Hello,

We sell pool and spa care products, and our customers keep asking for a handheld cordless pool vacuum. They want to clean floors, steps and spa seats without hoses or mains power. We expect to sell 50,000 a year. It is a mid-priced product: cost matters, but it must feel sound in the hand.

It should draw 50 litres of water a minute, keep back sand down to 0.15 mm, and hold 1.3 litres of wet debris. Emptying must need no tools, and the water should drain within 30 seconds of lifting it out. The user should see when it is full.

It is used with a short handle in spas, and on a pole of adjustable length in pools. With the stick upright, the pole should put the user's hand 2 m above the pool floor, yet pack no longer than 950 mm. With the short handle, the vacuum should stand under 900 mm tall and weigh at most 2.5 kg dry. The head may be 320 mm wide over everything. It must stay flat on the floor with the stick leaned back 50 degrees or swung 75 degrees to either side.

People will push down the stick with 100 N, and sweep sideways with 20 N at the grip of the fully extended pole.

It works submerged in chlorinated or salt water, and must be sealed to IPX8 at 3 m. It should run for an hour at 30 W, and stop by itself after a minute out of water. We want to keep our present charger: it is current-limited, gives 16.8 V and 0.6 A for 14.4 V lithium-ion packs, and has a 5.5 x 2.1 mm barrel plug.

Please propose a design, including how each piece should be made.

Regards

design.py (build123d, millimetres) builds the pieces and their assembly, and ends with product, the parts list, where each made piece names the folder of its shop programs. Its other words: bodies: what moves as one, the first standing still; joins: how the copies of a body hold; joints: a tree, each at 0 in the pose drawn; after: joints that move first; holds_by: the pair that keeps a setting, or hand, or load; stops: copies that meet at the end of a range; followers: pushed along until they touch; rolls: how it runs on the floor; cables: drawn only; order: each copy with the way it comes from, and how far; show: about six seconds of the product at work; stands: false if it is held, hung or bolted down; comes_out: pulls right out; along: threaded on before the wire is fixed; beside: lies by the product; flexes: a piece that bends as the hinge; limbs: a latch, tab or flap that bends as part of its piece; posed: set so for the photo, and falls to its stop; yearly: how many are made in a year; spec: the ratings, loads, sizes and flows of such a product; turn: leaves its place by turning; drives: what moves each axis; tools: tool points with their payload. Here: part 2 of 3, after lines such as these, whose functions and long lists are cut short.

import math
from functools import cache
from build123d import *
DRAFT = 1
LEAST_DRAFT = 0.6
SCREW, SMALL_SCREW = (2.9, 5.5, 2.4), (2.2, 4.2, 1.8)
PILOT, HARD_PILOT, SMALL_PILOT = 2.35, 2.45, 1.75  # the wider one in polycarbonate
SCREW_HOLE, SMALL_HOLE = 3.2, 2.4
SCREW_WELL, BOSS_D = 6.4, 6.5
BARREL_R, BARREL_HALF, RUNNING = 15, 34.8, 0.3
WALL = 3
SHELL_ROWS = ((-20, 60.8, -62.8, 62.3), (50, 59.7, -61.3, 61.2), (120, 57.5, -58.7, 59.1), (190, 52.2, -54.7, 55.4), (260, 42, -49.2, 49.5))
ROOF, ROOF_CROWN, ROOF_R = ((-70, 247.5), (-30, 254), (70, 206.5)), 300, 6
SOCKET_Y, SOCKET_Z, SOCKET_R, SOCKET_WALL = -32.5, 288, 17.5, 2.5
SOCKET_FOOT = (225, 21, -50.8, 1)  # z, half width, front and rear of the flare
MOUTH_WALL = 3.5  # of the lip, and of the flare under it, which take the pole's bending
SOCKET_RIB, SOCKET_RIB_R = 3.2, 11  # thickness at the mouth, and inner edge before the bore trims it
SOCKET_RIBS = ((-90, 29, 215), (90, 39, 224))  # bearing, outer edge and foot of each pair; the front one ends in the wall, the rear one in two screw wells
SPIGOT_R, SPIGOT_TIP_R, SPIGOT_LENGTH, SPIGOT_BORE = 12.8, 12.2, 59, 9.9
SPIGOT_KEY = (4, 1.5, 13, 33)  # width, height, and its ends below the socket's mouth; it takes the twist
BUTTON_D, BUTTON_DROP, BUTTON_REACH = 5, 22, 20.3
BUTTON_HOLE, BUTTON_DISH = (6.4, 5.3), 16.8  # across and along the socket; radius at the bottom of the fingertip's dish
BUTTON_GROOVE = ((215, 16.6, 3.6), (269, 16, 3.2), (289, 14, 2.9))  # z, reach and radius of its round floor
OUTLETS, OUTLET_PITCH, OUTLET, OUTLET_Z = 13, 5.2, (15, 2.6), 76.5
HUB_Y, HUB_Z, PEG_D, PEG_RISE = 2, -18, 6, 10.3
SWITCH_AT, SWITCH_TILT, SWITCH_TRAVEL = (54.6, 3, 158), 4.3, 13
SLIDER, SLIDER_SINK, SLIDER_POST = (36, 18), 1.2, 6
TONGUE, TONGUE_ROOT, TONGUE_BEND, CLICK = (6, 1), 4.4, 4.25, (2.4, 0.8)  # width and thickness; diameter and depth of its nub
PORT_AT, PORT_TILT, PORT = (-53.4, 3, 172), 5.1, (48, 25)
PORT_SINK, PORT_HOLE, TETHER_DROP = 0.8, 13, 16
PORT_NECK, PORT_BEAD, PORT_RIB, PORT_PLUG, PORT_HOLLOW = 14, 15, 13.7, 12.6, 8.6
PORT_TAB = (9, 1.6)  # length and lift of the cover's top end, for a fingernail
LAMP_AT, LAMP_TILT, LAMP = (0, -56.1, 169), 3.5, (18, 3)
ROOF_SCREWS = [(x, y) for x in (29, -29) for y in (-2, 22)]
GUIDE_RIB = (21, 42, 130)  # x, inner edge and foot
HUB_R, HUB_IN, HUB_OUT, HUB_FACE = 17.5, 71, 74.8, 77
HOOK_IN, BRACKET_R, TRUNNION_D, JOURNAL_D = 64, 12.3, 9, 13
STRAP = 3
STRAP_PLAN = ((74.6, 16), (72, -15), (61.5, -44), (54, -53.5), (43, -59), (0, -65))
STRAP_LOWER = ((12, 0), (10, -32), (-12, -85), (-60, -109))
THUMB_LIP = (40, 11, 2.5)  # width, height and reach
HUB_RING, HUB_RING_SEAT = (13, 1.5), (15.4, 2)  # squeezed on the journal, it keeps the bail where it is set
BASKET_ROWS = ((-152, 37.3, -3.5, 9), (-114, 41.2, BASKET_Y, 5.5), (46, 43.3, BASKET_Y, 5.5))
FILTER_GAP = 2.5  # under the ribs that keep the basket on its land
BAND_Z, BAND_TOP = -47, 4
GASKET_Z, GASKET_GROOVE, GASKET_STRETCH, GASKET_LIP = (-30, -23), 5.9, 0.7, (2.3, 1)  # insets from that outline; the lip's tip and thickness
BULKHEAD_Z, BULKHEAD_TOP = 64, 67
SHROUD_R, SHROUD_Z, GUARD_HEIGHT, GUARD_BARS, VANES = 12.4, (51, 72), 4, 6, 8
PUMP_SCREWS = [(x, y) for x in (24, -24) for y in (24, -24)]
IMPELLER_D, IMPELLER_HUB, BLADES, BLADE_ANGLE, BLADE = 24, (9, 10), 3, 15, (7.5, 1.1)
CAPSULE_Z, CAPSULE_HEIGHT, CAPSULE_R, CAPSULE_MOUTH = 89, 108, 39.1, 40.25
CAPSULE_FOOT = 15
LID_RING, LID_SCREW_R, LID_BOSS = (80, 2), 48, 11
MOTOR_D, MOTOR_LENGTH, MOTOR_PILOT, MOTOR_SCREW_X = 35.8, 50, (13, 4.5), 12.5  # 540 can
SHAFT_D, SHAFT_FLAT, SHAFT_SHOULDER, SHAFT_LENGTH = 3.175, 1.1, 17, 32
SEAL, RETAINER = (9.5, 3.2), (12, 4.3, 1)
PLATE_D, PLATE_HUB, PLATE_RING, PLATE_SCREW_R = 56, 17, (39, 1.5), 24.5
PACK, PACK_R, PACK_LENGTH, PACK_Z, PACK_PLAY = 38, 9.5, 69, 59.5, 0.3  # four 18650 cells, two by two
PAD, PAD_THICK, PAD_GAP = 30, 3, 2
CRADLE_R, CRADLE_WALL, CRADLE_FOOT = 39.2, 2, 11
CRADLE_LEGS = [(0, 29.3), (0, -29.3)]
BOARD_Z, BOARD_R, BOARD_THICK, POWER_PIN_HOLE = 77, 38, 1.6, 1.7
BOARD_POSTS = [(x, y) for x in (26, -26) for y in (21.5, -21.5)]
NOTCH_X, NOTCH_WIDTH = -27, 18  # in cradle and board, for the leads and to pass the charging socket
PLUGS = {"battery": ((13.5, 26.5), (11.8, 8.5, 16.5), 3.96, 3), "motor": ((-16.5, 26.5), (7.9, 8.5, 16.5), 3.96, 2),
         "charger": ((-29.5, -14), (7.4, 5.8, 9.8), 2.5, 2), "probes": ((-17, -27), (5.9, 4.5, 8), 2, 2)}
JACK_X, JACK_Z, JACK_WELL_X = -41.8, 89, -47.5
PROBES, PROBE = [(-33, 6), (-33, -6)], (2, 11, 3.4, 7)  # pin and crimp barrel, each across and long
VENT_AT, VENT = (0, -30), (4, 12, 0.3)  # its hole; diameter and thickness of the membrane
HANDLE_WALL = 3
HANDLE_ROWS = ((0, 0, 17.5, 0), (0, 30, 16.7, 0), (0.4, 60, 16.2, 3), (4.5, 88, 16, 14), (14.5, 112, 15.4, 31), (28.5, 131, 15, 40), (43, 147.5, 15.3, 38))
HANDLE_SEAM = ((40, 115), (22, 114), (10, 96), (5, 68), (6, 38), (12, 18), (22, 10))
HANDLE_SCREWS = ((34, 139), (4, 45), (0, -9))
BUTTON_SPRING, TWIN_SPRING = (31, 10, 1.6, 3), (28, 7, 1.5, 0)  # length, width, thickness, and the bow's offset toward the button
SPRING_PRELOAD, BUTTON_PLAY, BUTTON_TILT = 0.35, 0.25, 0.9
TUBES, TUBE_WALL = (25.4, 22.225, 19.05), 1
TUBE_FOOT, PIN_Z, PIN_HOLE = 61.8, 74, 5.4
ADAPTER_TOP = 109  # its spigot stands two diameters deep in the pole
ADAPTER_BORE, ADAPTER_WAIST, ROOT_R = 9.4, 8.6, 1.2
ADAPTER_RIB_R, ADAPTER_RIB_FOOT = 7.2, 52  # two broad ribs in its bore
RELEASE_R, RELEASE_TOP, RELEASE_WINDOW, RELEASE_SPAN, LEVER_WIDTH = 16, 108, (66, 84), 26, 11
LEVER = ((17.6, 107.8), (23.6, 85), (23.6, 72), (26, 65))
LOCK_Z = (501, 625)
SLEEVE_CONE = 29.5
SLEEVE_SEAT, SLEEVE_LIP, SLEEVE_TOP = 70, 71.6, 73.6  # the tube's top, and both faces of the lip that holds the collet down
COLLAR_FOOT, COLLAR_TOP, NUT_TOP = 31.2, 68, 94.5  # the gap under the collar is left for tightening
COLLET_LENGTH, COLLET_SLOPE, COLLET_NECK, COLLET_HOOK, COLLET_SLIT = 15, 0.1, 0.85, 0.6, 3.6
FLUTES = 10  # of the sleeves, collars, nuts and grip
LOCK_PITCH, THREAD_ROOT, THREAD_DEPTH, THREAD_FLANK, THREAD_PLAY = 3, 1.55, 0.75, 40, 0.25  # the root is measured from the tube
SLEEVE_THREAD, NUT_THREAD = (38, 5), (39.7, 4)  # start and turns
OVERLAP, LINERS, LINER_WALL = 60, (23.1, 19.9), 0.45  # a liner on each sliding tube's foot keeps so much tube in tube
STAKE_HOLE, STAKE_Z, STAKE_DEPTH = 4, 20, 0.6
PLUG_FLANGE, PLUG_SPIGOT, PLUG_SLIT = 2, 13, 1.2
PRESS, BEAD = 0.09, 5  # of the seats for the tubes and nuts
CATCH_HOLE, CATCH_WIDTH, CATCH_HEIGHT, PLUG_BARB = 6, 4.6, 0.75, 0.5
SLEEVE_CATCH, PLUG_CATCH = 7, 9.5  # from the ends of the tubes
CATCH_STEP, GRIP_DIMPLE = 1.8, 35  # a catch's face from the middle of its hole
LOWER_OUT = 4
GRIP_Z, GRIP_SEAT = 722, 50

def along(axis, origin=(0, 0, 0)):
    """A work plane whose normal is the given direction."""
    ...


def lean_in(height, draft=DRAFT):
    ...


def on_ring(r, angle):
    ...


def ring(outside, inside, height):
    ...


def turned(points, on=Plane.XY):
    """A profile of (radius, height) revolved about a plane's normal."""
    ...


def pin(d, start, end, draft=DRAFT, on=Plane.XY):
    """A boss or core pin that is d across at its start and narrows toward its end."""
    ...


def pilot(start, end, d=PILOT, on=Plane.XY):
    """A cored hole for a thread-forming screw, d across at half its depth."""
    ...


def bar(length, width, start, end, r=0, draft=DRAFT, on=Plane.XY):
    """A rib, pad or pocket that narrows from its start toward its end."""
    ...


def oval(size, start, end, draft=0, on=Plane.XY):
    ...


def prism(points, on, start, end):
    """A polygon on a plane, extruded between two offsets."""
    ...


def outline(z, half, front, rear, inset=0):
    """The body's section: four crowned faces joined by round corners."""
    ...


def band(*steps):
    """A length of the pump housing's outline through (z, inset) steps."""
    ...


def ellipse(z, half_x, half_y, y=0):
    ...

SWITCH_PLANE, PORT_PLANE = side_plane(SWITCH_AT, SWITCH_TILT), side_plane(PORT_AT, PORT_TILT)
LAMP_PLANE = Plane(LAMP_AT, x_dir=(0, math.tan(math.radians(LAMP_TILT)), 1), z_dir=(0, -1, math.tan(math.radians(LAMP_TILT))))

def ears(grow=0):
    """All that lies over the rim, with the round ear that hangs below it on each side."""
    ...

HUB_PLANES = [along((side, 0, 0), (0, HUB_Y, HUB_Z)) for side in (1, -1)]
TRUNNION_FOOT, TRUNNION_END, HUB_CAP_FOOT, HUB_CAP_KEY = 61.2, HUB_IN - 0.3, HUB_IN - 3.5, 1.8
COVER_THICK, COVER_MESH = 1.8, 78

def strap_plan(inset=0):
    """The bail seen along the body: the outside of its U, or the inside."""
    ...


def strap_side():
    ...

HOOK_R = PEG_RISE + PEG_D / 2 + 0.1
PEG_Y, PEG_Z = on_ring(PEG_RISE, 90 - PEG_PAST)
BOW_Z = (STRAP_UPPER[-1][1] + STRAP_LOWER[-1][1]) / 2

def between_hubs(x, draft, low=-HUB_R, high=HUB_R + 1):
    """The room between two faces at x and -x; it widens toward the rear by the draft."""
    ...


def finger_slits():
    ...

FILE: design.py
def thumb_lip():
    """A lip that stands out from the bow's lower edge."""
    (width, height, reach), foot, front = THUMB_LIP, STRAP_LOWER[-1][1] - 0.1, STRAP_PLAN[-1][1]
    with BuildPart() as lip:
        for z, half, y in ((foot, width / 2, front - reach), (foot + height, width / 4, front + 0.3)):
            with BuildSketch(Plane.XY.offset(z)):
                with BuildLine():
                    ThreePointArc((-half, front + 2.4), (0, y), (half, front + 2.4))
                    Line((half, front + 2.4), (-half, front + 2.4))
                make_face()
        loft()
    return lip.part


def make_bail():
    with BuildPart() as bail:
        extrude(strap_side(), 80, both=True)
        extrude(strap_plan(), 130, dir=(0, 0, -1), mode=Mode.INTERSECT)
        add(thumb_lip())
        extrude(Pos(0, 0, 1) * strap_plan(STRAP), 130, dir=(0, 0, -1), mode=Mode.SUBTRACT)
        # Pad that meets the cup when the bail is shut
        with Locations((0, 0, BOW_Z)):
            add(bar(2.4, 10, -STRAP_PLAN[-1][1] - 1, 60.3, on=Plane.XZ))
        for side in (1, -1):
            on = along((side, 0, 0))
            add(turned([(0, HUB_IN - 1), (HUB_R, HUB_IN - 1), (HUB_R - 0.1, HUB_FACE - 0.8), (HUB_R - 0.9, HUB_FACE), (HUB_R - 3.2, HUB_FACE), (HUB_R - 3.8, HUB_OUT), (0, HUB_OUT)], on))
            add(pin(JOURNAL_D + 0.35, HUB_IN - 1.5, HUB_FACE, -LEAST_DRAFT, on), mode=Mode.SUBTRACT)
            add(pin(HUB_RING_SEAT[0], HUB_OUT - HUB_RING_SEAT[1], HUB_FACE, 0, on), mode=Mode.SUBTRACT)
        add(between_hubs(HUB_IN, -LEAST_DRAFT), mode=Mode.SUBTRACT)
        # The hook behind each hub: a half ring with a flat tip, under which the shell's peg passes centre
        flat = PEG_Z + PEG_D / 2
        corner = (math.sqrt(HOOK_R**2 - flat**2), flat)
        with BuildSketch(Plane.YZ):
            with BuildLine():
                ThreePointArc(corner, (HOOK_R, 0), (0, -HOOK_R))
                Line((0, -HOOK_R), (0, 0.2 - HUB_R))
                ThreePointArc((0, 0.2 - HUB_R), (HUB_R - 0.2, 0), (-6, HUB_R - 1.3))
                Polyline((-6, HUB_R - 1.3), (-6, HOOK_R), (-4, flat + 0.1), corner)
            make_face()
        extrude(amount=HUB_IN + 0.5, both=True)
        add([between_hubs(HOOK_IN, LEAST_DRAFT), finger_slits()], mode=Mode.SUBTRACT)
    return bail.part


HUB_CAP_SEAT = TRUNNION_END + 2.2


def make_hub_cap():
    """Screwed to the cup's trunnion and keyed on its middle rib; the bail turns on it."""
    r, bore = JOURNAL_D / 2, TRUNNION_D / 2 + 0.05
    with BuildPart() as cap:
        add(turned([(bore, HUB_CAP_FOOT), (r - 0.5, HUB_CAP_FOOT), (r - 0.1, HUB_CAP_FOOT + 0.5), (r, HUB_OUT + RUNNING), (8.3, HUB_OUT + RUNNING), (8, HUB_FACE + 0.3), (SCREW_WELL / 2, HUB_FACE + 0.3),
                    (SCREW_WELL / 2 - 0.1, HUB_CAP_SEAT), (SCREW_HOLE / 2, HUB_CAP_SEAT), (SCREW_HOLE / 2, TRUNNION_END), (bore - 0.12, TRUNNION_END)]))
        add(bar(2.1, 2 * JOURNAL_D, HUB_CAP_FOOT, HUB_CAP_FOOT + HUB_CAP_KEY), mode=Mode.SUBTRACT)
    return cap.part


# Shell and what it carries

ROOF_SEAT = CAPSULE_Z + CAPSULE_HEIGHT + WALL + LID_BOSS
BUTTON_PLANE = along((0, -1, 0), (0, SOCKET_Y, SOCKET_Z - BUTTON_DROP))
CLICK_AT = CLICK[0] / 2 - SLIDER_POST / 2 - SWITCH_TRAVEL


@cache
def shell_form(inset=0):
    drop, flare, mouth = inset * 1.1, inset * SOCKET_WALL / WALL, inset * MOUTH_WALL / WALL
    z, half, front, rear = SOCKET_FOOT
    with BuildPart() as form:
        add(Solid.make_loft([outline(*row, inset) for row in SHELL_ROWS]))
        crown = Axis((0, 0, ROOF[1][1] - ROOF_CROWN), (0, 1, 0))
        with BuildSketch(Plane.YZ, mode=Mode.PRIVATE) as side:
            Polygon((ROOF[0][0], SOCKET_Z), *((y, z - drop) for y, z in ROOF), (ROOF[-1][0], SOCKET_Z), align=None)
            fillet(side.vertices().sort_by(Axis.X)[2], 30 - inset)
        revolve(side.sketch.rotate(crown, -20), crown, 40, mode=Mode.SUBTRACT)
        fillet([e for e in form.edges() if e.bounding_box().min.Z > 195 and e.geom_type != GeomType.LINE], ROOF_R - inset)
        add(Solid.make_loft([ellipse(z, half - flare, (rear - front) / 2 - flare, (rear + front) / 2), ellipse(SOCKET_Z - mouth, SOCKET_R - mouth, SOCKET_R - mouth, SOCKET_Y)], ruled=True))
    return form.part


def socket_bore(grow=0):
    r, slope = SPIGOT_R + 0.15 + grow, (SPIGOT_R - SPIGOT_TIP_R) / SPIGOT_LENGTH
    depth = SOCKET_Z - SOCKET_RIBS[0][2] + 1
    return Pos(0, SOCKET_Y, SOCKET_Z) * turned([(0, 1), (r + 1.6, 1), (r, -0.6), (r - depth * slope, -depth), (0, -depth)])


def button_groove():
    """Thins the wall behind the button's hole, and leads the pressed button from there to the socket's mouth"""
    return Solid.make_loft([ellipse(z, r, r, SOCKET_Y - reach + r) for z, reach, r in BUTTON_GROOVE], ruled=True)


def keyway():
    """In the socket's left side"""
    width, height, _, end = SPIGOT_KEY
    return Pos(-SPIGOT_R, SOCKET_Y) * bar(2 * height + 0.5, width + 0.2, SOCKET_Z - end - 3, SOCKET_Z + 1, draft=-0.5)


def make_shell():
    track = (SLIDER[0] + SWITCH_TRAVEL + 0.6, SLIDER[1] + 0.5)
    with BuildPart() as shell:
        add(shell_form())
        add(oval((track[0] + 7, track[1] + 7), -2, 1.5, 15, SWITCH_PLANE))
        for on in HUB_PLANES:
            with Locations((0, PEG_Y, PEG_Z)):
                add(pin(PEG_D + 0.2, 58.5, HUB_IN - 1, on=on))
                add(pin(2.4, HUB_IN, 60.5, 0, on), mode=Mode.SUBTRACT)
        with BuildPart(mode=Mode.SUBTRACT):
            add(shell_form(WALL))
            # Four ribs hold the spigot and four lead the capsule's flange in; four wells reach down to the capsule's lid
            with GridLocations(2 * GUIDE_RIB[0], 2 * GUIDE_RIB[1] + 20, 2, 2):
                add(bar(1.2, 20, GUIDE_RIB[2], ROOF[1][1], draft=-0.55), mode=Mode.SUBTRACT)
            for bearing, edge, foot in SOCKET_RIBS:
                with Locations((0, SOCKET_Y)), PolarLocations((SOCKET_RIB_R + edge) / 2, 2, bearing - 45, 180):
                    add(bar(edge - SOCKET_RIB_R, SOCKET_RIB, SOCKET_Z, foot, draft=0.5), mode=Mode.SUBTRACT)
            with Locations((-SOCKET_R, SOCKET_Y)):
                add(bar(12, SPIGOT_KEY[0] + 5, SOCKET_Z, SOCKET_Z - SPIGOT_KEY[3] - 1, draft=0.5), mode=Mode.SUBTRACT)
            with Locations(ROOF_SCREWS):
                add(pin(SCREW_WELL + 4.4, ROOF_SEAT, ROOF[1][1], -DRAFT), mode=Mode.SUBTRACT)
        add(ears(), mode=Mode.INTERSECT)
        add(socket_bore(), mode=Mode.SUBTRACT)
        add([keyway(), button_groove()], mode=Mode.SUBTRACT)
        add(oval(BUTTON_HOLE, SPIGOT_R, BUTTON_DISH, on=BUTTON_PLANE), mode=Mode.SUBTRACT)
        add(oval(BUTTON_HOLE, BUTTON_DISH, SOCKET_R + 2, -48, BUTTON_PLANE), mode=Mode.SUBTRACT)
        with Locations(ROOF_SCREWS):
            add(pin(SCREW_WELL, ROOF_SEAT + 2.5, ROOF[1][1], -DRAFT), mode=Mode.SUBTRACT)
            add(pin(SCREW_HOLE, ROOF_SEAT - 1, ROOF_SEAT + 3, 0), mode=Mode.SUBTRACT)
        for side in (1, -1):
            with Locations([(0, (k - (OUTLETS - 1) / 2) * OUTLET_PITCH, OUTLET_Z) for k in range(OUTLETS)]):
                add(oval(OUTLET, 62, 48, DRAFT, Plane((0, 0, 0), (0, 0, 1), (side, 0, 0))), mode=Mode.SUBTRACT)
        add(oval(track, -SLIDER_SINK, 3, -8, SWITCH_PLANE), mode=Mode.SUBTRACT)
        add(bar(SLIDER_POST + SWITCH_TRAVEL, SLIDER_POST + 0.4, -WALL - 0.6, 0, draft=0, on=SWITCH_PLANE), mode=Mode.SUBTRACT)
        # The carrier's nub clicks into this hole at off, and into the slot's end at on
        add(pin(CLICK[0], 0, -WALL - 1, 0, SWITCH_PLANE.shift_origin(SWITCH_PLANE.from_local_coords((CLICK_AT - SWITCH_TRAVEL / 2, 0)))), mode=Mode.SUBTRACT)
        add(oval((PORT[0] + 0.4, PORT[1] + 0.4), -PORT_SINK, 2, -10, PORT_PLANE), mode=Mode.SUBTRACT)
        add(pin(PORT_NECK + 0.2, 46, 58, 0, along((-1, 0, 0), (0, 0, CAPSULE_Z + JACK_Z))), mode=Mode.SUBTRACT)
        add(pin(3, 48, 58, 0, along((-1, 0, 0), (0, PORT_AT[1], PORT_AT[2] - TETHER_DROP))), mode=Mode.SUBTRACT)
        add(oval((LAMP[0] + 0.1, LAMP[1] + 0.1), -WALL - 1, 1, on=LAMP_PLANE), mode=Mode.SUBTRACT)
    return shell.part


def make_lamp_window():
    """Bonded in from behind; its blade carries the light from the capsule's clear wall."""
    with BuildPart() as window:
        add(oval((LAMP[0] + 4, LAMP[1] + 4), -WALL - 0.1, -WALL - 1.6))
        add(oval(LAMP, -WALL - 0.1, 0))
        add(oval((LAMP[0] - 6, LAMP[1]), -WALL - 1.6, -9, DRAFT))
    return window.part


SLIDER_SEAT, CARRIER_Z = 4.2, -WALL - 0.4


def make_slider():
    under = 0.2 - SLIDER_SINK
    with BuildPart() as slider:
        add(oval(SLIDER, under, 1.6, 3))
        with Locations(Rot(0, 0, 90)):
            add(bar(SLIDER[1] - 1, 9.5, 1.6, 7, 3, 4))
        add(bar(SLIDER_POST + 0.2, SLIDER_POST + 0.2, under, SLIDER_SEAT - 1.6), mode=Mode.SUBTRACT)
        with GridLocations(0, 10.8, 1, 2):
            add(bar(4.6, 2.6, under, 4.8, 1), mode=Mode.SUBTRACT)
        add(pin(SMALL_SCREW[1] + 0.7, 7, SLIDER_SEAT), mode=Mode.SUBTRACT)
        add(pin(SMALL_HOLE, 0, 7, 0), mode=Mode.SUBTRACT)
    return slider.part


MAGNET, MAGNET_RISE, MAGNET_LIP, CARRIER_THICK = (10, 3), 2.5, 1, 1.6
MAGNET_SEAT = CARRIER_Z - 1
MAGNET_PLACE = Pos(MAGNET_RISE, 0, MAGNET_SEAT - MAGNET[1])


def carrier_frame():
    (width, thick), (nub, depth) = TONGUE, CLICK
    with BuildPart() as carrier:
        with BuildSketch(Plane.XY.offset(CARRIER_Z)):
            SlotOverall(22, 14)
            with Locations((-TONGUE_ROOT, 0)):
                Rectangle(10, 14, align=(Align.MAX, Align.CENTER), mode=Mode.SUBTRACT)
        extrude(amount=-CARRIER_THICK)
        # The sprung tongue's nub keeps the switch on or off; its top lies flat on the wall while the tongue is bent
        with BuildSketch(Plane((CLICK_AT / 2, 0, CARRIER_Z))):
            SlotCenterToCenter(-CLICK_AT - 2, width)
        extrude(amount=-thick)
        rise = depth - WALL - 0.1 - CARRIER_Z
        with Locations(Pos(CLICK_AT, 0, CARRIER_Z) * Rot(0, TONGUE_BEND, 0)):
            add(turned([(0, -0.2), (nub / 2 + 0.5, -0.2), (0.5, rise), (0, rise)]))
        add(bar(SLIDER_POST, SLIDER_POST, CARRIER_Z, SLIDER_SEAT - 1.6, draft=LEAST_DRAFT))
        # A boss with a lip is moulded round the magnet
        with Locations((MAGNET_RISE, 0)):
            add(pin(MAGNET[0] + 2.8, CARRIER_Z - CARRIER_THICK, MAGNET_SEAT - MAGNET[1] - MAGNET_LIP))
            add(pin(MAGNET[0] - 2, MAGNET_SEAT - 1, MAGNET_SEAT - MAGNET[1] - MAGNET_LIP, -DRAFT), mode=Mode.SUBTRACT)
        add(pilot(SLIDER_SEAT - 1.6, CARRIER_Z + 0.2, SMALL_PILOT), mode=Mode.SUBTRACT)
    return carrier.part


def make_magnet():
    return pin(MAGNET[0], 0, MAGNET[1], 0)


def make_magnet_carrier():
    """Runs behind the shell's wall; its square post passes the slot into the slider"""
    with BuildPart() as carrier:
        add(carrier_frame())
        add(MAGNET_PLACE * make_magnet(), mode=Mode.SUBTRACT)
    return carrier.part


def behind_port(lift=0):
    """All that lies behind the port cover's plate; its top end bends outward."""
    (length, rise), end, back = PORT_TAB, PORT[0] / 2, lift - PORT_SINK
    edge = [(-150, back), (end - length, back), (end + length, back + 2 * rise), (150, back + 2 * rise), (150, -100), (-150, -100)]
    return prism(edge, Plane(PORT_PLANE.origin, PORT_PLANE.x_dir, -PORT_PLANE.y_dir), -150, 150)


def make_port_cover():
    """A thin rib on its hollow plug seals the capsule's well, and a bead snaps behind the shell's wall; a barbed stem keeps it on the shell."""
    plug, stem = along((-1, 0, 0), (0, 0, CAPSULE_Z + JACK_Z)), along((-1, 0, 0), (0, PORT_AT[1], PORT_AT[2] - TETHER_DROP))
    mouth, neck, body, hollow = -JACK_WELL_X, PORT_NECK / 2, PORT_PLUG / 2, PORT_HOLLOW / 2
    with BuildPart() as cover:
        add(oval(PORT, -PORT_SINK, 1.2 + PORT_TAB[1], 8, PORT_PLANE))
        add(behind_port(2), mode=Mode.INTERSECT)
        add(behind_port(), mode=Mode.SUBTRACT)
        add(turned([(0, 53.3), (neck, 53.3), (neck, mouth + 2.6), (body, mouth + 1), (body, mouth - 0.9), (PORT_RIB / 2, mouth - 1.3), (PORT_RIB / 2, mouth - 1.7), (body - 0.4, mouth - 2.8), (hollow + 0.2, mouth - 2.8),
                    (hollow, 51), (0, 51)], plug))
        bead = [(hollow + 1, -WALL + 1), (neck, -WALL + 1), (neck, -WALL - 0.25), (PORT_BEAD / 2, -WALL - 0.25), (PORT_BEAD / 2, -WALL - 0.6), (body - 0.3, -WALL - 1.6), (hollow + 1, -WALL - 1.6)]
        add(turned(bead, Plane(plug.from_local_coords((0, 0, 53.1)), PORT_PLANE.x_dir, PORT_PLANE.z_dir)))
        add(turned([(0, 54.8), (1.5, 54.8), (1.5, 51.4), (2, 51.4), (2, 50.9), (1, 48.4), (0, 48.4)], stem))
    return cover.part


# Pump and dry capsule; nothing in it is seen from outside but the black band

POST_TOP = CAPSULE_Z - CAPSULE_FOOT


def make_pump_housing():
    low, high = SHROUD_Z
    with BuildPart() as housing:
        add(band((BAND_Z, 4.85), (GASKET_Z[0], 3.9)))
        add(band((GASKET_Z[0], GASKET_GROOVE), (GASKET_Z[1], GASKET_GROOVE)))
        add(band((GASKET_Z[1], 3.7), (BAND_TOP, 3.4)))
        add(band((BAND_TOP, 4.9), (BULKHEAD_TOP, 5.6)))
        with Locations(PUMP_SCREWS):
            add(pin(SCREW_WELL + 4.6, BULKHEAD_TOP, POST_TOP + 1.5))
        # Vanes take the swirl out of the flow
        with PolarLocations(32, VANES, 180 / VANES):
            add(bar(36, 2.2, BULKHEAD_TOP, POST_TOP))
        with BuildPart(mode=Mode.SUBTRACT):
            add(band((BAND_Z, 6), (BAND_Z + 4, 7.3), (BULKHEAD_Z, 8.5)))
            # Four ribs hold the filter down
            with PolarLocations(46, 4):
                add(bar(22, 2, BULKHEAD_Z, BASKET_ROWS[-1][0] + COVER_THICK + FILTER_GAP), mode=Mode.SUBTRACT)
        # Shroud with a bell mouth and a guard
        add(turned([(0, low), (SHROUD_R + 3.6, low), (SHROUD_R + 3.9, BULKHEAD_Z), (SHROUD_R + 2.4, BULKHEAD_TOP), (SHROUD_R + 2.2, high), (0, high)]))
        add(turned([(0, low), (SHROUD_R + 1.8, low), (SHROUD_R, low + GUARD_HEIGHT), (SHROUD_R + 0.2, high), (0, high)]), mode=Mode.SUBTRACT)
        with Locations([Rot(0, 0, k * 360 / GUARD_BARS) for k in range(GUARD_BARS // 2)]):
            add(bar(2 * SHROUD_R + 5, 1.6, low + GUARD_HEIGHT, low))
        with Locations(PUMP_SCREWS):
            add(pin(SCREW_WELL + 0.2, BULKHEAD_Z - 1, POST_TOP - 2.5), mode=Mode.SUBTRACT)
            add(pin(SCREW_HOLE, BULKHEAD_Z, POST_TOP + 1, 0), mode=Mode.SUBTRACT)
            add(pin(BOSS_D + 0.4, POST_TOP, POST_TOP + 2, -10), mode=Mode.SUBTRACT)
    return housing.part


def make_gasket():
    """Stretched into the band's groove; its thin lip wipes the cup, and the pump's pressure spreads it"""
    low, high, (tip, lip), back = GASKET_Z[0] + 0.1, GASKET_Z[1] - 0.1, GASKET_LIP, GASKET_GROOVE - 1
    with BuildPart() as gasket:
        add(band((low, back - 1), (high - 1.4, tip), (high - 0.9, tip + 0.1)))
        add(band((low + 2, back - 0.45), (high - 0.9, tip + lip - 0.15)), mode=Mode.SUBTRACT)
        add(band((low, back - 0.1), (high, back + 0.1)))
        add(band((low, GASKET_GROOVE + GASKET_STRETCH + 0.05), (high, GASKET_GROOVE + GASKET_STRETCH - 0.05)), mode=Mode.SUBTRACT)
    return gasket.part


BLADE_PLANES = [Plane(Rot(0, 0, k * 360 / BLADES) * Pos(0, 0, -IMPELLER_HUB[1] / 2) * Rot(BLADE_ANGLE, 0, 0)) for k in range(BLADES)]


def make_impeller():
    """A propeller for some 50 litres a minute at 9 kPa; a flat in its bore drives it"""
    d, length = IMPELLER_HUB
    r = IMPELLER_D / 2
    with BuildPart() as impeller:
        for on in BLADE_PLANES:
            with BuildSketch(Plane(on.origin, on.y_dir, on.x_dir)):
                Ellipse(BLADE[0] / 2, BLADE[1] / 2)
            extrude(amount=r + 1)
        add(pin(IMPELLER_D, 1, -length - 1, 0), mode=Mode.INTERSECT)
        add(turned([(0, 0), (d / 2 - 0.15, 0), (d / 2, -length / 2), (d / 2 - 0.15, -length), (0, -length)]))
        with BuildSketch():
            Circle(SHAFT_D / 2 + 0.03)
            with Locations((SHAFT_FLAT + 1.03, 0)):
                Rectangle(2, 4, mode=Mode.SUBTRACT)
        extrude(amount=-length, mode=Mode.SUBTRACT)
    return impeller.part


LID_SCREWS = [(LID_SCREW_R * math.cos(a), LID_SCREW_R * math.sin(a)) for a in (math.radians(45 + 90 * k) for k in range(4))]
SEAL_TOP = -MOTOR_PILOT[1] - RETAINER[2] - 0.1
JACK_PLANE = along((-1, 0, 0), (0, 0, JACK_Z))
CAPSULE_FLANGE = 45
PLATE_SCREWS = [on_ring(PLATE_SCREW_R, 45 + 90 * k) for k in range(4)]
PLATE_FOOT = SEAL_TOP - 2 * SEAL[1] - 1.6
PLATE_BOSS, PROBE_BOSS = WALL + 7, WALL + 3
PILOT_BORE, SEAL_BORE, SHAFT_HOLE, MOTOR_SCREW_HOLE, LEAD_IN = MOTOR_PILOT[0] + 0.1, SEAL[0] - 0.1, 4.5, 3.4, 0.4
CRADLE_Z, TURRET = PACK_Z - CRADLE_WALL, PACK_Z + PACK_LENGTH + PAD_GAP - CAPSULE_HEIGHT


def make_motor_plate():
    """Carries the motor and both shaft seals, and gives the motor's heat to the pumped water"""
    r, hub, pilot_r, seal_r, seals = PLATE_D / 2, PLATE_HUB / 2, PILOT_BORE / 2, SEAL_BORE / 2, SEAL_TOP - 2 * SEAL[1]
    with BuildPart() as plate:
        add(turned([(pilot_r + LEAD_IN, 0), (r - LEAD_IN, 0), (r, -LEAD_IN), (r, -WALL), (hub, -WALL), (hub, PLATE_FOOT + 1), (hub - 1, PLATE_FOOT), (SHAFT_HOLE / 2, PLATE_FOOT), (SHAFT_HOLE / 2, seals),
                    (seal_r, seals), (seal_r, SEAL_TOP - LEAD_IN), (seal_r + LEAD_IN, SEAL_TOP), (pilot_r, SEAL_TOP), (pilot_r, -LEAD_IN)]))
        with Locations(PLATE_SCREWS):
            Hole(SCREW_HOLE / 2)
        with Locations((MOTOR_SCREW_X, 0), (-MOTOR_SCREW_X, 0)):
            Hole(MOTOR_SCREW_HOLE / 2)
    return plate.part


def make_capsule():
    """The dry room for motor, battery and board; clear, so that the lamp shines through"""
    top, (bore, cord), hole, rim = CAPSULE_HEIGHT, PLATE_RING, MOTOR_D / 2 + RUNNING, PLATE_D / 2 + 0.08
    groove = LID_RING[0] / 2 + 0.8 * LID_RING[1]
    with BuildPart() as capsule:
        add(turned([(0, 0), (CAPSULE_R + 1, 0), (CAPSULE_R + WALL, 2), (CAPSULE_MOUTH + WALL - 0.1, top - 6), (CAPSULE_FLANGE - 0.1, top - 4), (CAPSULE_FLANGE, top), (0, top)]))
        with Locations(LID_SCREWS):
            add(pin(BOSS_D + 0.5, top, top - 12))
        with PolarLocations(LID_SCREW_R - 4, 4, 45):
            add(bar(4, 2.6, top, top - 11.5))
        # A low rim centres the motor plate, and a groove takes its O-ring
        add(turned([(rim, 0), (rim + 1.8, 0), (rim + 1.7, -2), (rim + 0.5, -2), (rim, -1.4)]))
        add(turned([(bore / 2, 0), (bore / 2 + 1.4 * cord, 0), (bore / 2 + 1.4 * cord, 0.76 * cord), (bore / 2, 0.76 * cord)]), mode=Mode.SUBTRACT)
        with Locations(PUMP_SCREWS):
            add(pin(BOSS_D + 0.6, 1, -CAPSULE_FOOT))
            add(pilot(-CAPSULE_FOOT, -1.6, HARD_PILOT), mode=Mode.SUBTRACT)
        add(pin(PORT_HOLE + 4.2, 40, -JACK_WELL_X, on=JACK_PLANE))
        add(turned([(0, 0), (hole + 0.3, 0), (hole, 0.5), (hole + 0.05, WALL), (CAPSULE_R - 1, WALL), (CAPSULE_R, WALL + 1), (CAPSULE_MOUTH, top - 2.8), (groove, top - 2.8),
                    (groove, top - 0.4), (groove + 0.3, top), (0, top)]), mode=Mode.SUBTRACT)
        # Blind bosses for the plate's and the cradle's screws, and two open ones for the probes
        with Locations(PLATE_SCREWS):
            add(pin(BOSS_D, WALL, PLATE_BOSS))
            add(pilot(0, PLATE_BOSS - 2.4, HARD_PILOT), mode=Mode.SUBTRACT)
        with Locations(CRADLE_LEGS):
            add(pin(BOSS_D + 0.3, WALL, CRADLE_FOOT))
            add(pilot(CRADLE_FOOT, WALL - 0.4, HARD_PILOT), mode=Mode.SUBTRACT)
        with Locations(PROBES):
            add(pin(PROBE[0] + 3.6, WALL, PROBE_BOSS))
            add(pin(PROBE[0] + 0.1, 0, PROBE_BOSS, 0), mode=Mode.SUBTRACT)
        with Locations(LID_SCREWS):
            add(pilot(top, top - 12, HARD_PILOT), mode=Mode.SUBTRACT)
        add(pin(PORT_HOLE, -JACK_X, -JACK_WELL_X + 1, -DRAFT, JACK_PLANE), mode=Mode.SUBTRACT)
        add(pin(8.1, 38, -JACK_X + 1, 0, JACK_PLANE), mode=Mode.SUBTRACT)
    return capsule.part


def round_pack(gap, start, end, draft=LEAST_DRAFT):
    """The battery's outline, with a gap all round it at the start."""
    return bar(PACK + 2 * gap, PACK + 2 * gap, start, end, PACK_R + gap, draft)


def make_capsule_lid():
    """Its spigot squeezes the O-ring, its turret holds the battery's top, and its four bosses hang the power unit in the shell"""
    r = LID_RING[0] / 2
    with BuildPart() as lid:
        with BuildSketch():
            Circle(CAPSULE_FLANGE)
            with PolarLocations(LID_SCREW_R - 2.5, 4, 45):
                SlotOverall(13, 8)
        extrude(amount=WALL)
        add(turned([(r - 2.4, 0), (r, 0), (r, -3), (r - 0.05, -5), (r - 0.7, -6.5), (r - 2.2, -6.5)]))
        with Locations(ROOF_SCREWS):
            add(pin(BOSS_D + 0.5, WALL, WALL + LID_BOSS))
            add(pilot(WALL + LID_BOSS, WALL - 0.4), mode=Mode.SUBTRACT)
        with Locations(LID_SCREWS):
            add(pin(SCREW_HOLE, 0, WALL, 0), mode=Mode.SUBTRACT)
        add(round_pack(PACK_PLAY + 2.8, WALL, TURRET + 2.5))
        add([round_pack(PACK_PLAY + 0.3, 0, TURRET), round_pack(PACK_PLAY + 1.3, 0, 1.2, 45)], mode=Mode.SUBTRACT)
        with Locations(VENT_AT):
            Hole(VENT[0] / 2)
    return lid.part


def notched_disc(r):
    with BuildSketch() as disc:
        Circle(r)
        with Locations((NOTCH_X - 10, 0)):
            RectangleRounded(20, NOTCH_WIDTH, 2, mode=Mode.SUBTRACT)
    return disc.sketch


def make_cradle():
    """A deck over the motor; its well takes the battery, and its posts the board"""
    with BuildPart() as cradle:
        extrude(Pos(0, 0, CRADLE_Z) * notched_disc(CRADLE_R), CRADLE_WALL)
        add(round_pack(PACK_PLAY + CRADLE_WALL, PACK_Z, BOARD_Z))
        add(round_pack(PACK_PLAY, PACK_Z, BOARD_Z, -LEAST_DRAFT), mode=Mode.SUBTRACT)
        with Locations(CRADLE_LEGS):
            add(pin(11.6, CRADLE_Z, CRADLE_FOOT - 1.5, LEAST_DRAFT))
            add(pin(SCREW_WELL, CRADLE_FOOT + 2, PACK_Z, -LEAST_DRAFT), mode=Mode.SUBTRACT)
            add(pin(BOSS_D + 0.3, CRADLE_FOOT, CRADLE_FOOT - 2, -10), mode=Mode.SUBTRACT)
            add(pin(SCREW_HOLE, CRADLE_FOOT - 1, CRADLE_FOOT + 3, 0), mode=Mode.SUBTRACT)
        with Locations(BOARD_POSTS):
            add(pin(5.2, PACK_Z, BOARD_Z, LEAST_DRAFT))
            add([pin(SMALL_PILOT, BOARD_Z, BOARD_Z - 7, 0), pin(2.8, CRADLE_Z, BOARD_Z - 10)], mode=Mode.SUBTRACT)
    return cradle.part


def make_cell_pad():
    """Foam in the lid's turret, which presses the battery down"""
    return bar(PAD, PAD, 0, PAD_THICK, 4, 0)


def plug_ways(name):
    (x, y), _, pitch, ways = PLUGS[name]
    return [(x + (k - (ways - 1) / 2) * pitch, y) for k in range(ways)]


def make_board():
    """The bare control board, a ring round the battery"""
    window = PACK + 2 * (PACK_PLAY + 0.2)
    with BuildPart() as board:
        with BuildSketch():
            add(notched_disc(BOARD_R))
            RectangleRounded(window, window, PACK_R + PACK_PLAY + 0.2, mode=Mode.SUBTRACT)
            with Locations(BOARD_POSTS):
                Circle(SMALL_HOLE / 2, mode=Mode.SUBTRACT)
            with Locations(*plug_ways("battery"), *plug_ways("motor")):
                Circle(POWER_PIN_HOLE / 2, mode=Mode.SUBTRACT)
        extrude(amount=BOARD_THICK)
    return board.part


# Short handle

def handle_section(row, side, inset, tilt=0):
    """Half of a round section; a little less than half, and tilted at the handle's ends, for draft."""
    y, z, r, slant = row
    axis = Vector(0, math.sin(math.radians(slant)), math.cos(math.radians(slant)))
    middle, across = Vector(-side * 0.2 * bool(inset), y, z), Vector(0, axis.Z, -axis.Y) * (r - inset)
    crown = Vector(side * (r - inset - 0.5), y, z) + axis * lean_in(r, tilt)
    return Wire([Edge.make_three_point_arc(middle - across, crown, middle + across), Edge.make_line(middle + across, middle - across)])


@cache
def handle_form(side, inset=0, ends=0):
    (y, z, r, slant), a = HANDLE_ROWS[-1], math.radians(HANDLE_ROWS[-1][3])
    foot, tip = (0, ends, HANDLE_ROWS[0][2], 0), (y - ends * math.sin(a), z - ends * math.cos(a), r, slant)
    return Solid.make_loft([handle_section(foot, side, inset, LEAST_DRAFT), *(handle_section(row, side, inset) for row in HANDLE_ROWS[1:-1]), handle_section(tip, side, inset, -DRAFT)])


def button_hole(on):
    """In a spigot; it flares outward and upward, so that the button can tilt as it is pressed, but is held square when pulled on"""
    d = BUTTON_D + BUTTON_PLAY
    with BuildPart() as hole:
        for reach, flare in ((SPIGOT_BORE - 1.5, 0), (SPIGOT_BORE, 0), (SPIGOT_R + 1, BUTTON_TILT * 4 / 3)):
            with BuildSketch(Plane(on.origin + on.z_dir * reach + Vector(0, 0, flare / 2), (0, 0, 1), on.z_dir)):
                Ellipse((d + flare) / 2 + 0.02, d / 2)
        loft(ruled=True)
    return hole.part


def spigot_key(on):
    """A rib whose lower end is pointed to find the keyway; on is the plane at the socket's mouth, facing the way it stands"""
    width, height, start, end = SPIGOT_KEY
    with BuildPart() as key:
        with BuildSketch(on.offset(SPIGOT_R - 1.5)):
            Polygon((-start, width / 2), (3 - end, width / 2), (-end, 0.6), (-end, -0.6), (3 - end, -width / 2), (-start, -width / 2), align=None)
        extrude(amount=height + 1.4, taper=DRAFT)
    return key.part


HANDLE_BUTTON = along((0, -1, 0), (0, 0, -BUTTON_DROP))

def handle_half(side):
    """One half of the handle and its spigot, on the +x or the -x side."""
    half_space, upright = bar(400, 400, 0, 30, draft=0, on=along((side, 0, 0))), Plane.XY.rotated((0, 0, 90 + 90 * side))
    with BuildPart() as half:
        add(handle_form(side))
        fillet(max(half.faces().sort_by(Axis.Z)[-1].edges(), key=lambda edge: edge.length), 2)
        # The finger side stands a little back, behind a seam
        with BuildPart(mode=Mode.SUBTRACT):
            with BuildSketch(Plane.YZ):
                with BuildLine():
                    Spline(*HANDLE_SEAM)
                    Line(HANDLE_SEAM[-1], HANDLE_SEAM[0])
                make_face()
                Polygon(HANDLE_SEAM[0], HANDLE_SEAM[-1], (HANDLE_SEAM[0][0], HANDLE_SEAM[-1][1]), align=None)
            extrude(amount=25, both=True)
            add(handle_form(side, 0.6), mode=Mode.SUBTRACT)
        with BuildPart():
            add(turned([(0, 1), (SPIGOT_R, 1), (SPIGOT_TIP_R, 1.4 - SPIGOT_LENGTH), (SPIGOT_TIP_R - 0.8, 0.4 - SPIGOT_LENGTH), (0, -SPIGOT_LENGTH)], upright))
            add(half_space, mode=Mode.INTERSECT)
        with BuildPart(mode=Mode.SUBTRACT):
            add(handle_form(side, HANDLE_WALL, HANDLE_WALL))
            add(turned([(0, HANDLE_WALL + 1), (SPIGOT_BORE, HANDLE_WALL + 1), (SPIGOT_BORE, 3 - SPIGOT_LENGTH), (0, 2 - SPIGOT_LENGTH)], upright))
            for y, z in HANDLE_SCREWS:
                add(pin(BOSS_D if side > 0 else SCREW_WELL + 3.4, -1, 25, -DRAFT, along((side, 0, 0), (0, y, z))), mode=Mode.SUBTRACT)
        add(button_hole(HANDLE_BUTTON), mode=Mode.SUBTRACT)
    return half.part


HANDLE_SCREW_SEAT = 3.5


def make_right_handle():
    with BuildPart() as half:
        add(handle_half(1))
        for y, z in HANDLE_SCREWS:
            on = along((1, 0, 0), (0, y, z))
            add(pin(BOSS_D - 1, 0, -1.2, 10, on))
            add(pilot(-1.2, 10.5, on=on), mode=Mode.SUBTRACT)
    return half.part


def make_left_handle():
    with BuildPart() as half:
        add(handle_half(-1))
        add(spigot_key(Plane((0, 0, 0), (0, 0, 1), (-1, 0, 0))))
        for y, z in HANDLE_SCREWS:
            on = along((-1, 0, 0), (0, y, z))
            add(pin(BOSS_D - 0.8, 0, 1.4, 10, on), mode=Mode.SUBTRACT)
            add(pin(SCREW[1] + 0.3, HANDLE_SCREW_SEAT, 25, -DRAFT, on), mode=Mode.SUBTRACT)
            add(pin(SCREW_HOLE, 0, 5, 0, on), mode=Mode.SUBTRACT)
    return half.part


def button_spring(size, bore, reach, buttons):
    """A V whose legs press on a bore along z; its buttons stand on the x axis, and their round ends cam out of a hole once a fingertip has pressed them."""
    length, width, thick, offset = size
    tip = math.sqrt(bore**2 - width**2 / 4) + SPRING_PRELOAD
    bow, low, r = 3.5, 3.5 - length, BUTTON_D / 2
    with BuildPart() as spring:
        with BuildSketch(Plane.XZ):
            with BuildLine():
                for inset in (0, thick):
                    for side in (1, -1):
                        Polyline((offset + side * (bow - inset), low), (side * (tip - inset), -3.5), (side * (tip - inset), 3.5))
                    ThreePointArc((offset + inset - bow, low), (offset, low + 0.8 - bow + inset), (offset + bow - inset, low))
                for side in (1, -1):
                    Line((side * tip, 3.5), (side * (tip - thick), 3.5))
            make_face()
        extrude(amount=width / 2, both=True)
        for side in buttons:
            with BuildSketch(Plane.XY.rotated((0, 0, 90 - 90 * side))):
                with BuildLine():
                    Polyline((reach, 0), (tip - 1, 0), (tip - 1, r), (reach - r, r))
                    RadiusArc((reach - r, r), (reach, 0), r)
                make_face()
            revolve(axis=Axis.X)
    return spring.part


def make_button_spring():
    return button_spring(BUTTON_SPRING, SPIGOT_BORE, BUTTON_REACH, (1,))


# Pole

ADAPTER_BUTTON_Z = SPIGOT_LENGTH - BUTTON_DROP


def adapter_bore():
    """Cored from both ends, and narrowest under the pole's foot, where it bends most"""
    low, high, waist = SPIGOT_BORE + lean_in(ADAPTER_BUTTON_Z, LEAST_DRAFT), ADAPTER_BORE + lean_in(ADAPTER_TOP - PIN_Z, LEAST_DRAFT), ADAPTER_WAIST
    return [(low, 0), (SPIGOT_BORE - 0.1, ADAPTER_BUTTON_Z + 10), (waist + 0.06, SPIGOT_LENGTH - 3), (waist, TUBE_FOOT), (waist + 0.04, TUBE_FOOT + 3), (ADAPTER_BORE - 0.05, PIN_Z - 5), (high, ADAPTER_TOP)]


def adapter_ribs():
    """They carry the pole's bending past the pin holes; the grooves between them lead the twin spring down to its place"""
    back, top = SPIGOT_BORE + 0.2, ADAPTER_TOP - 5
    with BuildPart() as ribs:
        add(turned([(back, ADAPTER_RIB_FOOT), (ADAPTER_RIB_R, TUBE_FOOT), (ADAPTER_RIB_R + lean_in(top - TUBE_FOOT, LEAST_DRAFT), top), (back, ADAPTER_TOP - 1)]))
        for end in (ADAPTER_RIB_FOOT, ADAPTER_TOP):
            add(bar(TUBES[0], TWIN_SPRING[1] + RUNNING, TUBE_FOOT, end, draft=-LEAST_DRAFT), mode=Mode.SUBTRACT)
    return ribs.part


def make_twin_spring():
    return button_spring(TWIN_SPRING, ADAPTER_BORE, RELEASE_R - 0.5, (1, -1))


def make_adapter():
    """Its lower spigot fits the body's socket, its upper one the pole."""
    inner, flange = TUBES[0] / 2 - TUBE_WALL - RUNNING / 2, TUBE_FOOT - ROOT_R + 0.1
    with BuildPart() as adapter:
        with BuildSketch(Plane.XZ) as section:
            Polygon((SPIGOT_TIP_R - 0.5, 0), (SPIGOT_TIP_R, 1), (SPIGOT_R, SPIGOT_LENGTH), (RELEASE_R - 1, SPIGOT_LENGTH + 0.15), (RELEASE_R - 1, flange - 0.1), (inner, flange),
                    (inner, ADAPTER_TOP - 1.2), (inner - 0.6, ADAPTER_TOP - 0.1), *adapter_bore()[::-1], align=None)
            fillet(section.vertices().sort_by_distance((inner, flange))[0], ROOT_R)
        revolve(axis=Axis.Z)
        add(adapter_ribs())
        add(spigot_key(Plane((0, 0, SPIGOT_LENGTH), (0, 0, 1), (0, 1, 0))))
        add(button_hole(along((-1, 0, 0), (0, 0, ADAPTER_BUTTON_Z))), mode=Mode.SUBTRACT)
        add(pin(PIN_HOLE, -20, 20, 0, along((1, 0, 0), (0, 0, PIN_Z))), mode=Mode.SUBTRACT)
    return adapter.part


def drafted(points, half, draft=DRAFT):
    """A polygon in the xz plane, extruded both ways with draft."""
    with BuildPart() as part:
        with BuildSketch(Plane.XZ):
            Polygon(*points, align=None)
        extrude(amount=half, both=True, taper=draft)
    return part.part


def make_release_sleeve():
    """Two levers press the twin spring's buttons in, and free the pole from the adapter."""
    low, high = RELEASE_WINDOW
    inside = [(x - 1.7, z) for x, z in LEVER[:0:-1]]
    with BuildPart() as lever:
        add(drafted([*LEVER, *inside, (RELEASE_R + 2, RELEASE_TOP - 8), (RELEASE_R - 2, RELEASE_TOP - 8), (RELEASE_R - 2, LEVER[0][1])], LEVER_WIDTH / 2))
        add(pin(BUTTON_D + 0.6, RELEASE_R, LEVER[1][0] - 1, 0, along((1, 0, 0), (0, 0, PIN_Z))))
    with BuildPart() as sleeve:
        add(turned([(0, TUBE_FOOT), (RELEASE_R - 3, TUBE_FOOT), (RELEASE_R, TUBE_FOOT + 0.2), (RELEASE_R, RELEASE_TOP), (0, RELEASE_TOP)]))
        # A lug under each window guards its lever's tip
        with BuildPart():
            add(turned([(RELEASE_R - 1, TUBE_FOOT + 0.2), (RELEASE_R + 2, TUBE_FOOT + 0.4), (RELEASE_R + 2, low - 0.6), (RELEASE_R - 1, low - 0.4)]))
            add(bar(50, LEVER_WIDTH + 4, TUBE_FOOT, low, draft=0), mode=Mode.INTERSECT)
        with PolarLocations(0, 2):
            add(drafted([(11.3, low), (20, low), (20, high), (11.3, high)], 20, -DRAFT), mode=Mode.SUBTRACT)
            add(lever.part)
        add(tube_seat(TUBES[0], RELEASE_TOP, TUBE_FOOT, RELEASE_SPAN), mode=Mode.SUBTRACT)
        add(catches(TUBES[0], high + 0.05, 1))
    return sleeve.part


def tube_seat(d, mouth, end, span=0):
    """A drafted press seat for a tube: it grips at its end, and span from there by a bead that strips off the core."""
    r, way, span = d / 2 - PRESS / 2, math.copysign(1, mouth - end), span or abs(mouth - end)
    bead = [(lean_in(span - BEAD, LEAST_DRAFT), span - BEAD), (0.06, span - BEAD / 2), (0, span - BEAD / 4), (0.5, span)]
    if span < abs(mouth - end):
        bead[-1:] = [(0.1, span), (0.5, abs(mouth - end))]
    return turned([(0, end), (r, end), *((r + x, end + way * z) for x, z in bead), (0, mouth)])


def catches(d, face, way):
    """Two ramps that snap into a tube's cross hole; way points from their face to their lead-in"""
    r = d / 2
    with BuildPart() as pair:
        add(turned([(r + 0.4, face + 4.4 * way), (r + 0.4, face), (r - CATCH_HEIGHT, face), (r - CATCH_HEIGHT + 0.03, face + 0.8 * way)]))
        add(bar(d + 2, CATCH_WIDTH, face, face + 5 * way), mode=Mode.INTERSECT)
    return pair.part


TUBE_TOPS = (LOCK_Z[0] + SLEEVE_SEAT, LOCK_Z[1] + SLEEVE_SEAT, GRIP_Z + GRIP_SEAT)
MIDDLE_FOOT = ADAPTER_TOP + LOWER_OUT + PLUG_FLANGE
TUBE_FEET = (TUBE_FOOT, MIDDLE_FOOT, MIDDLE_FOOT + PLUG_SPIGOT + PLUG_FLANGE)
TUBE_LENGTHS = [top - foot for top, foot in zip(TUBE_TOPS, TUBE_FEET)]
TUBE_HOLES = [
    [(PIN_HOLE, PIN_Z - TUBE_FOOT), (CATCH_HOLE, RELEASE_WINDOW[1] + CATCH_STEP - TUBE_FOOT), (CATCH_HOLE, TUBE_LENGTHS[0] - SLEEVE_CATCH)],
    [(CATCH_HOLE, PLUG_CATCH), (STAKE_HOLE, STAKE_Z), (CATCH_HOLE, TUBE_LENGTHS[1] - SLEEVE_CATCH)],
    [(CATCH_HOLE, PLUG_CATCH), (STAKE_HOLE, STAKE_Z), (CATCH_HOLE, GRIP_Z + GRIP_DIMPLE - TUBE_FEET[2])],
]


def tube(k):
    with BuildPart() as part:
        with BuildSketch():
            Circle(TUBES[k] / 2)
            Circle(TUBES[k] / 2 - TUBE_WALL, mode=Mode.SUBTRACT)
        extrude(amount=TUBE_LENGTHS[k])
        for d, z in TUBE_HOLES[k]:
            with Locations(along((1, 0, 0), (0, 0, z))):
                Hole(d / 2)
    return part.part


def make_outer_tube():
    return tube(0)


def make_middle_tube():
    return tube(1)


def make_inner_tube():
    return tube(2)


def liner_blank(k):
    return ring(LINERS[k], LINERS[k] - 2 * LINER_WALL, OVERLAP)


def liner(k):
    """Staked hot into a cross hole of a sliding tube's foot; it bears in the tube outside, and stops against the collet"""
    bore, r = LINERS[k] / 2 - LINER_WALL, STAKE_HOLE / 2 - 0.05
    floor = bore - STAKE_DEPTH
    with BuildPart() as sleeve:
        add(liner_blank(k))
        for side in (1, -1):
            on = along((side, 0, 0), (0, 0, STAKE_Z))
            add(pin(2 * r, bore + 0.1, floor, 0, on))
            add(pin(2 * (r - 0.2), bore + 1, floor + LINER_WALL, 10, on), mode=Mode.SUBTRACT)
    return sleeve.part


def thread_turns(foot, crest, start, turns):
    """Turns of a rounded ridge that stands from the radius foot to the radius crest."""
    way, flank = math.copysign(1, crest - foot), math.tan(math.radians(THREAD_FLANK))
    land, shoulder = 0.55, crest - way * 0.15
    base = land + abs(shoulder - foot) * flank
    with BuildPart() as turn:
        with BuildLine() as path:
            Helix(LOCK_PITCH, LOCK_PITCH, crest)
        with BuildSketch(Plane.XZ):
            with BuildLine():
                ThreePointArc((shoulder, land), (crest, 0), (shoulder, -land))
                Polyline((shoulder, -land), (foot, -base), (foot, base), (shoulder, land))
            make_face()
        sweep(path=path.line, is_frenet=True)
    return [Pos(0, 0, start + k * LOCK_PITCH) * turn.part for k in range(turns)]


CATCH_TOP = SLEEVE_SEAT - SLEEVE_CATCH + CATCH_STEP


def catch_windows(k):
    """Through the sleeve's lip, over its two catches."""
    return [Pos(side * (TUBES[k] / 2 - 1.4), 0) * bar(3, CATCH_WIDTH + 0.6, CATCH_TOP, SLEEVE_TOP + 1, draft=-DRAFT) for side in (1, -1)]


def lock_sleeve(k):
    """Pressed on a tube's top; its thread takes the nut, and its lip holds the collet."""
    r, lip = TUBES[k] / 2, TUBES[k + 1] / 2 + COLLET_NECK + 0.1
    root = r + THREAD_ROOT
    with BuildPart() as sleeve:
        add(turned([(lip, 0), (r + 2.3, 0), (r + 5.48, SLEEVE_CONE - 1.8), (r + 5.5, SLEEVE_CONE), (root, SLEEVE_CONE + 0.2), (root, SLEEVE_TOP - 0.6),
                    (root - 0.6, SLEEVE_TOP), (lip + 0.4, SLEEVE_TOP), (lip, SLEEVE_TOP - 0.6)]))
        add(tube_seat(TUBES[k], 0, SLEEVE_LIP), mode=Mode.SUBTRACT)
        add(catches(TUBES[k], CATCH_TOP, -1))
        add(catch_windows(k), mode=Mode.SUBTRACT)
        with PolarLocations(r + 7.2, FLUTES):
            add(pin(8, 0, SLEEVE_CONE - 2), mode=Mode.SUBTRACT)
        for turn in thread_turns(root - 0.2, root + THREAD_DEPTH, *SLEEVE_THREAD):
            add(turn)
    return sleeve.part


NUT_FOOT = COLLAR_FOOT + 0.5
COLLAR_KEYS, COLLAR_KEY = 2, 3


def nut_barrel(k, grow=0, low=NUT_FOOT):
    """The keyed taper on which the collar is pressed; the sleeve below keeps it on its keys."""
    r = TUBES[k] / 2 + 4.3 + grow
    with BuildPart() as barrel:
        add(pin(2 * r, COLLAR_TOP, low, LEAST_DRAFT))
        with PolarLocations(r, COLLAR_KEYS, 180 / FLUTES):
            add(bar(1.4 + 0.2 * bool(grow), COLLAR_KEY + 0.2 * bool(grow), COLLAR_TOP, COLLAR_TOP - 14, draft=LEAST_DRAFT))
    return barrel.part


def nut_taper(k, z):
    return TUBES[k + 1] / 2 + 2.4 - COLLET_SLOPE * (z - SLEEVE_TOP)


NUT_THROAT = NUT_TOP - 1.5


def lock_nut(k):
    """Its inner taper closes the collet as it is screwed down."""
    r, mouth = TUBES[k] / 2, TUBES[k + 1] / 2 + RUNNING
    root = r + THREAD_ROOT + THREAD_DEPTH + 0.08
    with BuildPart() as nut:
        add(nut_barrel(k))
        add(turned([(0, COLLAR_TOP), (r + 5.3, COLLAR_TOP), (r + 5.28, COLLAR_TOP + 1.8), (r + 1.1, NUT_TOP), (0, NUT_TOP)]))
        with PolarLocations(r + 6.2, FLUTES):
            add(pin(6, NUT_TOP, COLLAR_TOP + 2), mode=Mode.SUBTRACT)
        thread_top, step, neck = NUT_THREAD[0] + (NUT_THREAD[1] + 1) * LOCK_PITCH, SLEEVE_TOP + 1.8, r + THREAD_ROOT + RUNNING
        add(turned([(0, NUT_FOOT), (root + 0.6, NUT_FOOT), (root + lean_in(thread_top - NUT_FOOT), NUT_FOOT + 0.8), (root, thread_top), (neck, step - 0.8), (nut_taper(k, step), step),
                    (nut_taper(k, NUT_THROAT - 1), NUT_THROAT - 1), (mouth, NUT_THROAT), (mouth + 0.2, NUT_TOP), (0, NUT_TOP)]), mode=Mode.SUBTRACT)
        for turn in thread_turns(root + 0.35, r + THREAD_ROOT + THREAD_PLAY, *NUT_THREAD):
            add(turn)
    return nut.part


def lock_collar(k):
    r, low, middle = TUBES[k] / 2, COLLAR_FOOT, (COLLAR_FOOT + COLLAR_TOP) / 2
    with BuildPart() as collar:
        with BuildSketch(Plane.XZ):
            with BuildLine():
                ThreePointArc((r + 5.7, low), (r + 7, middle), (r + 5.9, COLLAR_TOP))
                Polyline((r + 5.9, COLLAR_TOP), (0, COLLAR_TOP), (0, low), (r + 5.7, low))
            make_face()
        revolve(axis=Axis.Z)
        with PolarLocations(r + 10.2, FLUTES):
            add(turned([(0, low), (4.1, low), (3.9, middle), (4.1, COLLAR_TOP), (0, COLLAR_TOP)]), mode=Mode.SUBTRACT)
        add(nut_barrel(k, -PRESS / 2, low), mode=Mode.SUBTRACT)
    return collar.part


COLLET_GRIP = SLEEVE_TOP + 0.6 * COLLET_LENGTH


def collet_slit(k):
    return Pos(TUBES[k + 1] / 2, 0) * bar(8, COLLET_SLIT, SLEEVE_SEAT, SLEEVE_TOP + COLLET_LENGTH, draft=-LEAST_DRAFT)


def collet(k):
    """A thin slit wedge, drawn closed on its tube; its foot is hooked between the sleeve's lip and the outer tube, so that it stays down when the nut is eased"""
    r, top = TUBES[k + 1] / 2, SLEEVE_TOP + COLLET_LENGTH
    bore, neck = r - 0.1, r + COLLET_NECK
    hook = neck + COLLET_HOOK
    with BuildPart() as ring:
        add(turned([(bore + lean_in(COLLET_GRIP - SLEEVE_SEAT, LEAST_DRAFT), SLEEVE_SEAT), (hook - 0.4, SLEEVE_SEAT), (hook, SLEEVE_SEAT + 0.6), (hook, SLEEVE_LIP), (neck, SLEEVE_LIP), (neck, SLEEVE_TOP),
                    (nut_taper(k, SLEEVE_TOP + 2) + 0.04, SLEEVE_TOP), (nut_taper(k, SLEEVE_TOP + 2), SLEEVE_TOP + 2), (nut_taper(k, top), top), (bore + lean_in(top - COLLET_GRIP), top), (bore, COLLET_GRIP)]))
        add(collet_slit(k), mode=Mode.SUBTRACT)
    return ring.part


def plug_slits(k):
    return [Pos(0, side * (CATCH_HOLE + PLUG_SLIT) / 2) * bar(TUBES[k], PLUG_SLIT, 0.4, PLUG_SPIGOT, draft=0) for side in (1, -1)]


def tube_plug(k):
    """Two fingers snap into a sliding tube's foot; its flange backs the liner, and stops the tube when it is pushed home"""
    guide, spigot = TUBES[k] / 2 - TUBE_WALL - RUNNING / 2, TUBES[k + 1] / 2 - TUBE_WALL + PRESS / 2
    with BuildPart() as plug:
        add(turned([(spigot - 1.4, -PLUG_FLANGE), (guide - 0.5, -PLUG_FLANGE), (guide - 0.02, 0.5 - PLUG_FLANGE), (guide, -0.06), (spigot, 0), (spigot, PLUG_SPIGOT - 1.5), (spigot - 0.5, PLUG_SPIGOT), (spigot - 1.7, PLUG_SPIGOT)]))
        with BuildPart():
            add(turned([(spigot - 1, PLUG_CATCH - 2), (spigot + PLUG_BARB, PLUG_CATCH - 2), (spigot + PLUG_BARB, PLUG_CATCH - 1.4), (spigot - 0.1, PLUG_CATCH + 2), (spigot - 1, PLUG_CATCH + 2)]))
            add(pin(CATCH_HOLE - 0.2, -guide, guide, 0, along((1, 0, 0), (0, 0, PLUG_CATCH))), mode=Mode.INTERSECT)
        add(plug_slits(k), mode=Mode.SUBTRACT)
    return plug.part


def make_lower_sleeve():
    return lock_sleeve(0)


def make_upper_sleeve():
    return lock_sleeve(1)


def make_lower_nut():
    return lock_nut(0)


def make_upper_nut():
    return lock_nut(1)


def make_lower_collar():
    return lock_collar(0)


def make_upper_collar():
    return lock_collar(1)


def make_lower_collet():
    return collet(0)


def make_upper_collet():
    return collet(1)


def make_lower_liner():
    return liner(0)


def make_upper_liner():
    return liner(1)


def make_lower_plug():
    return tube_plug(0)


def make_upper_plug():
    return tube_plug(1)
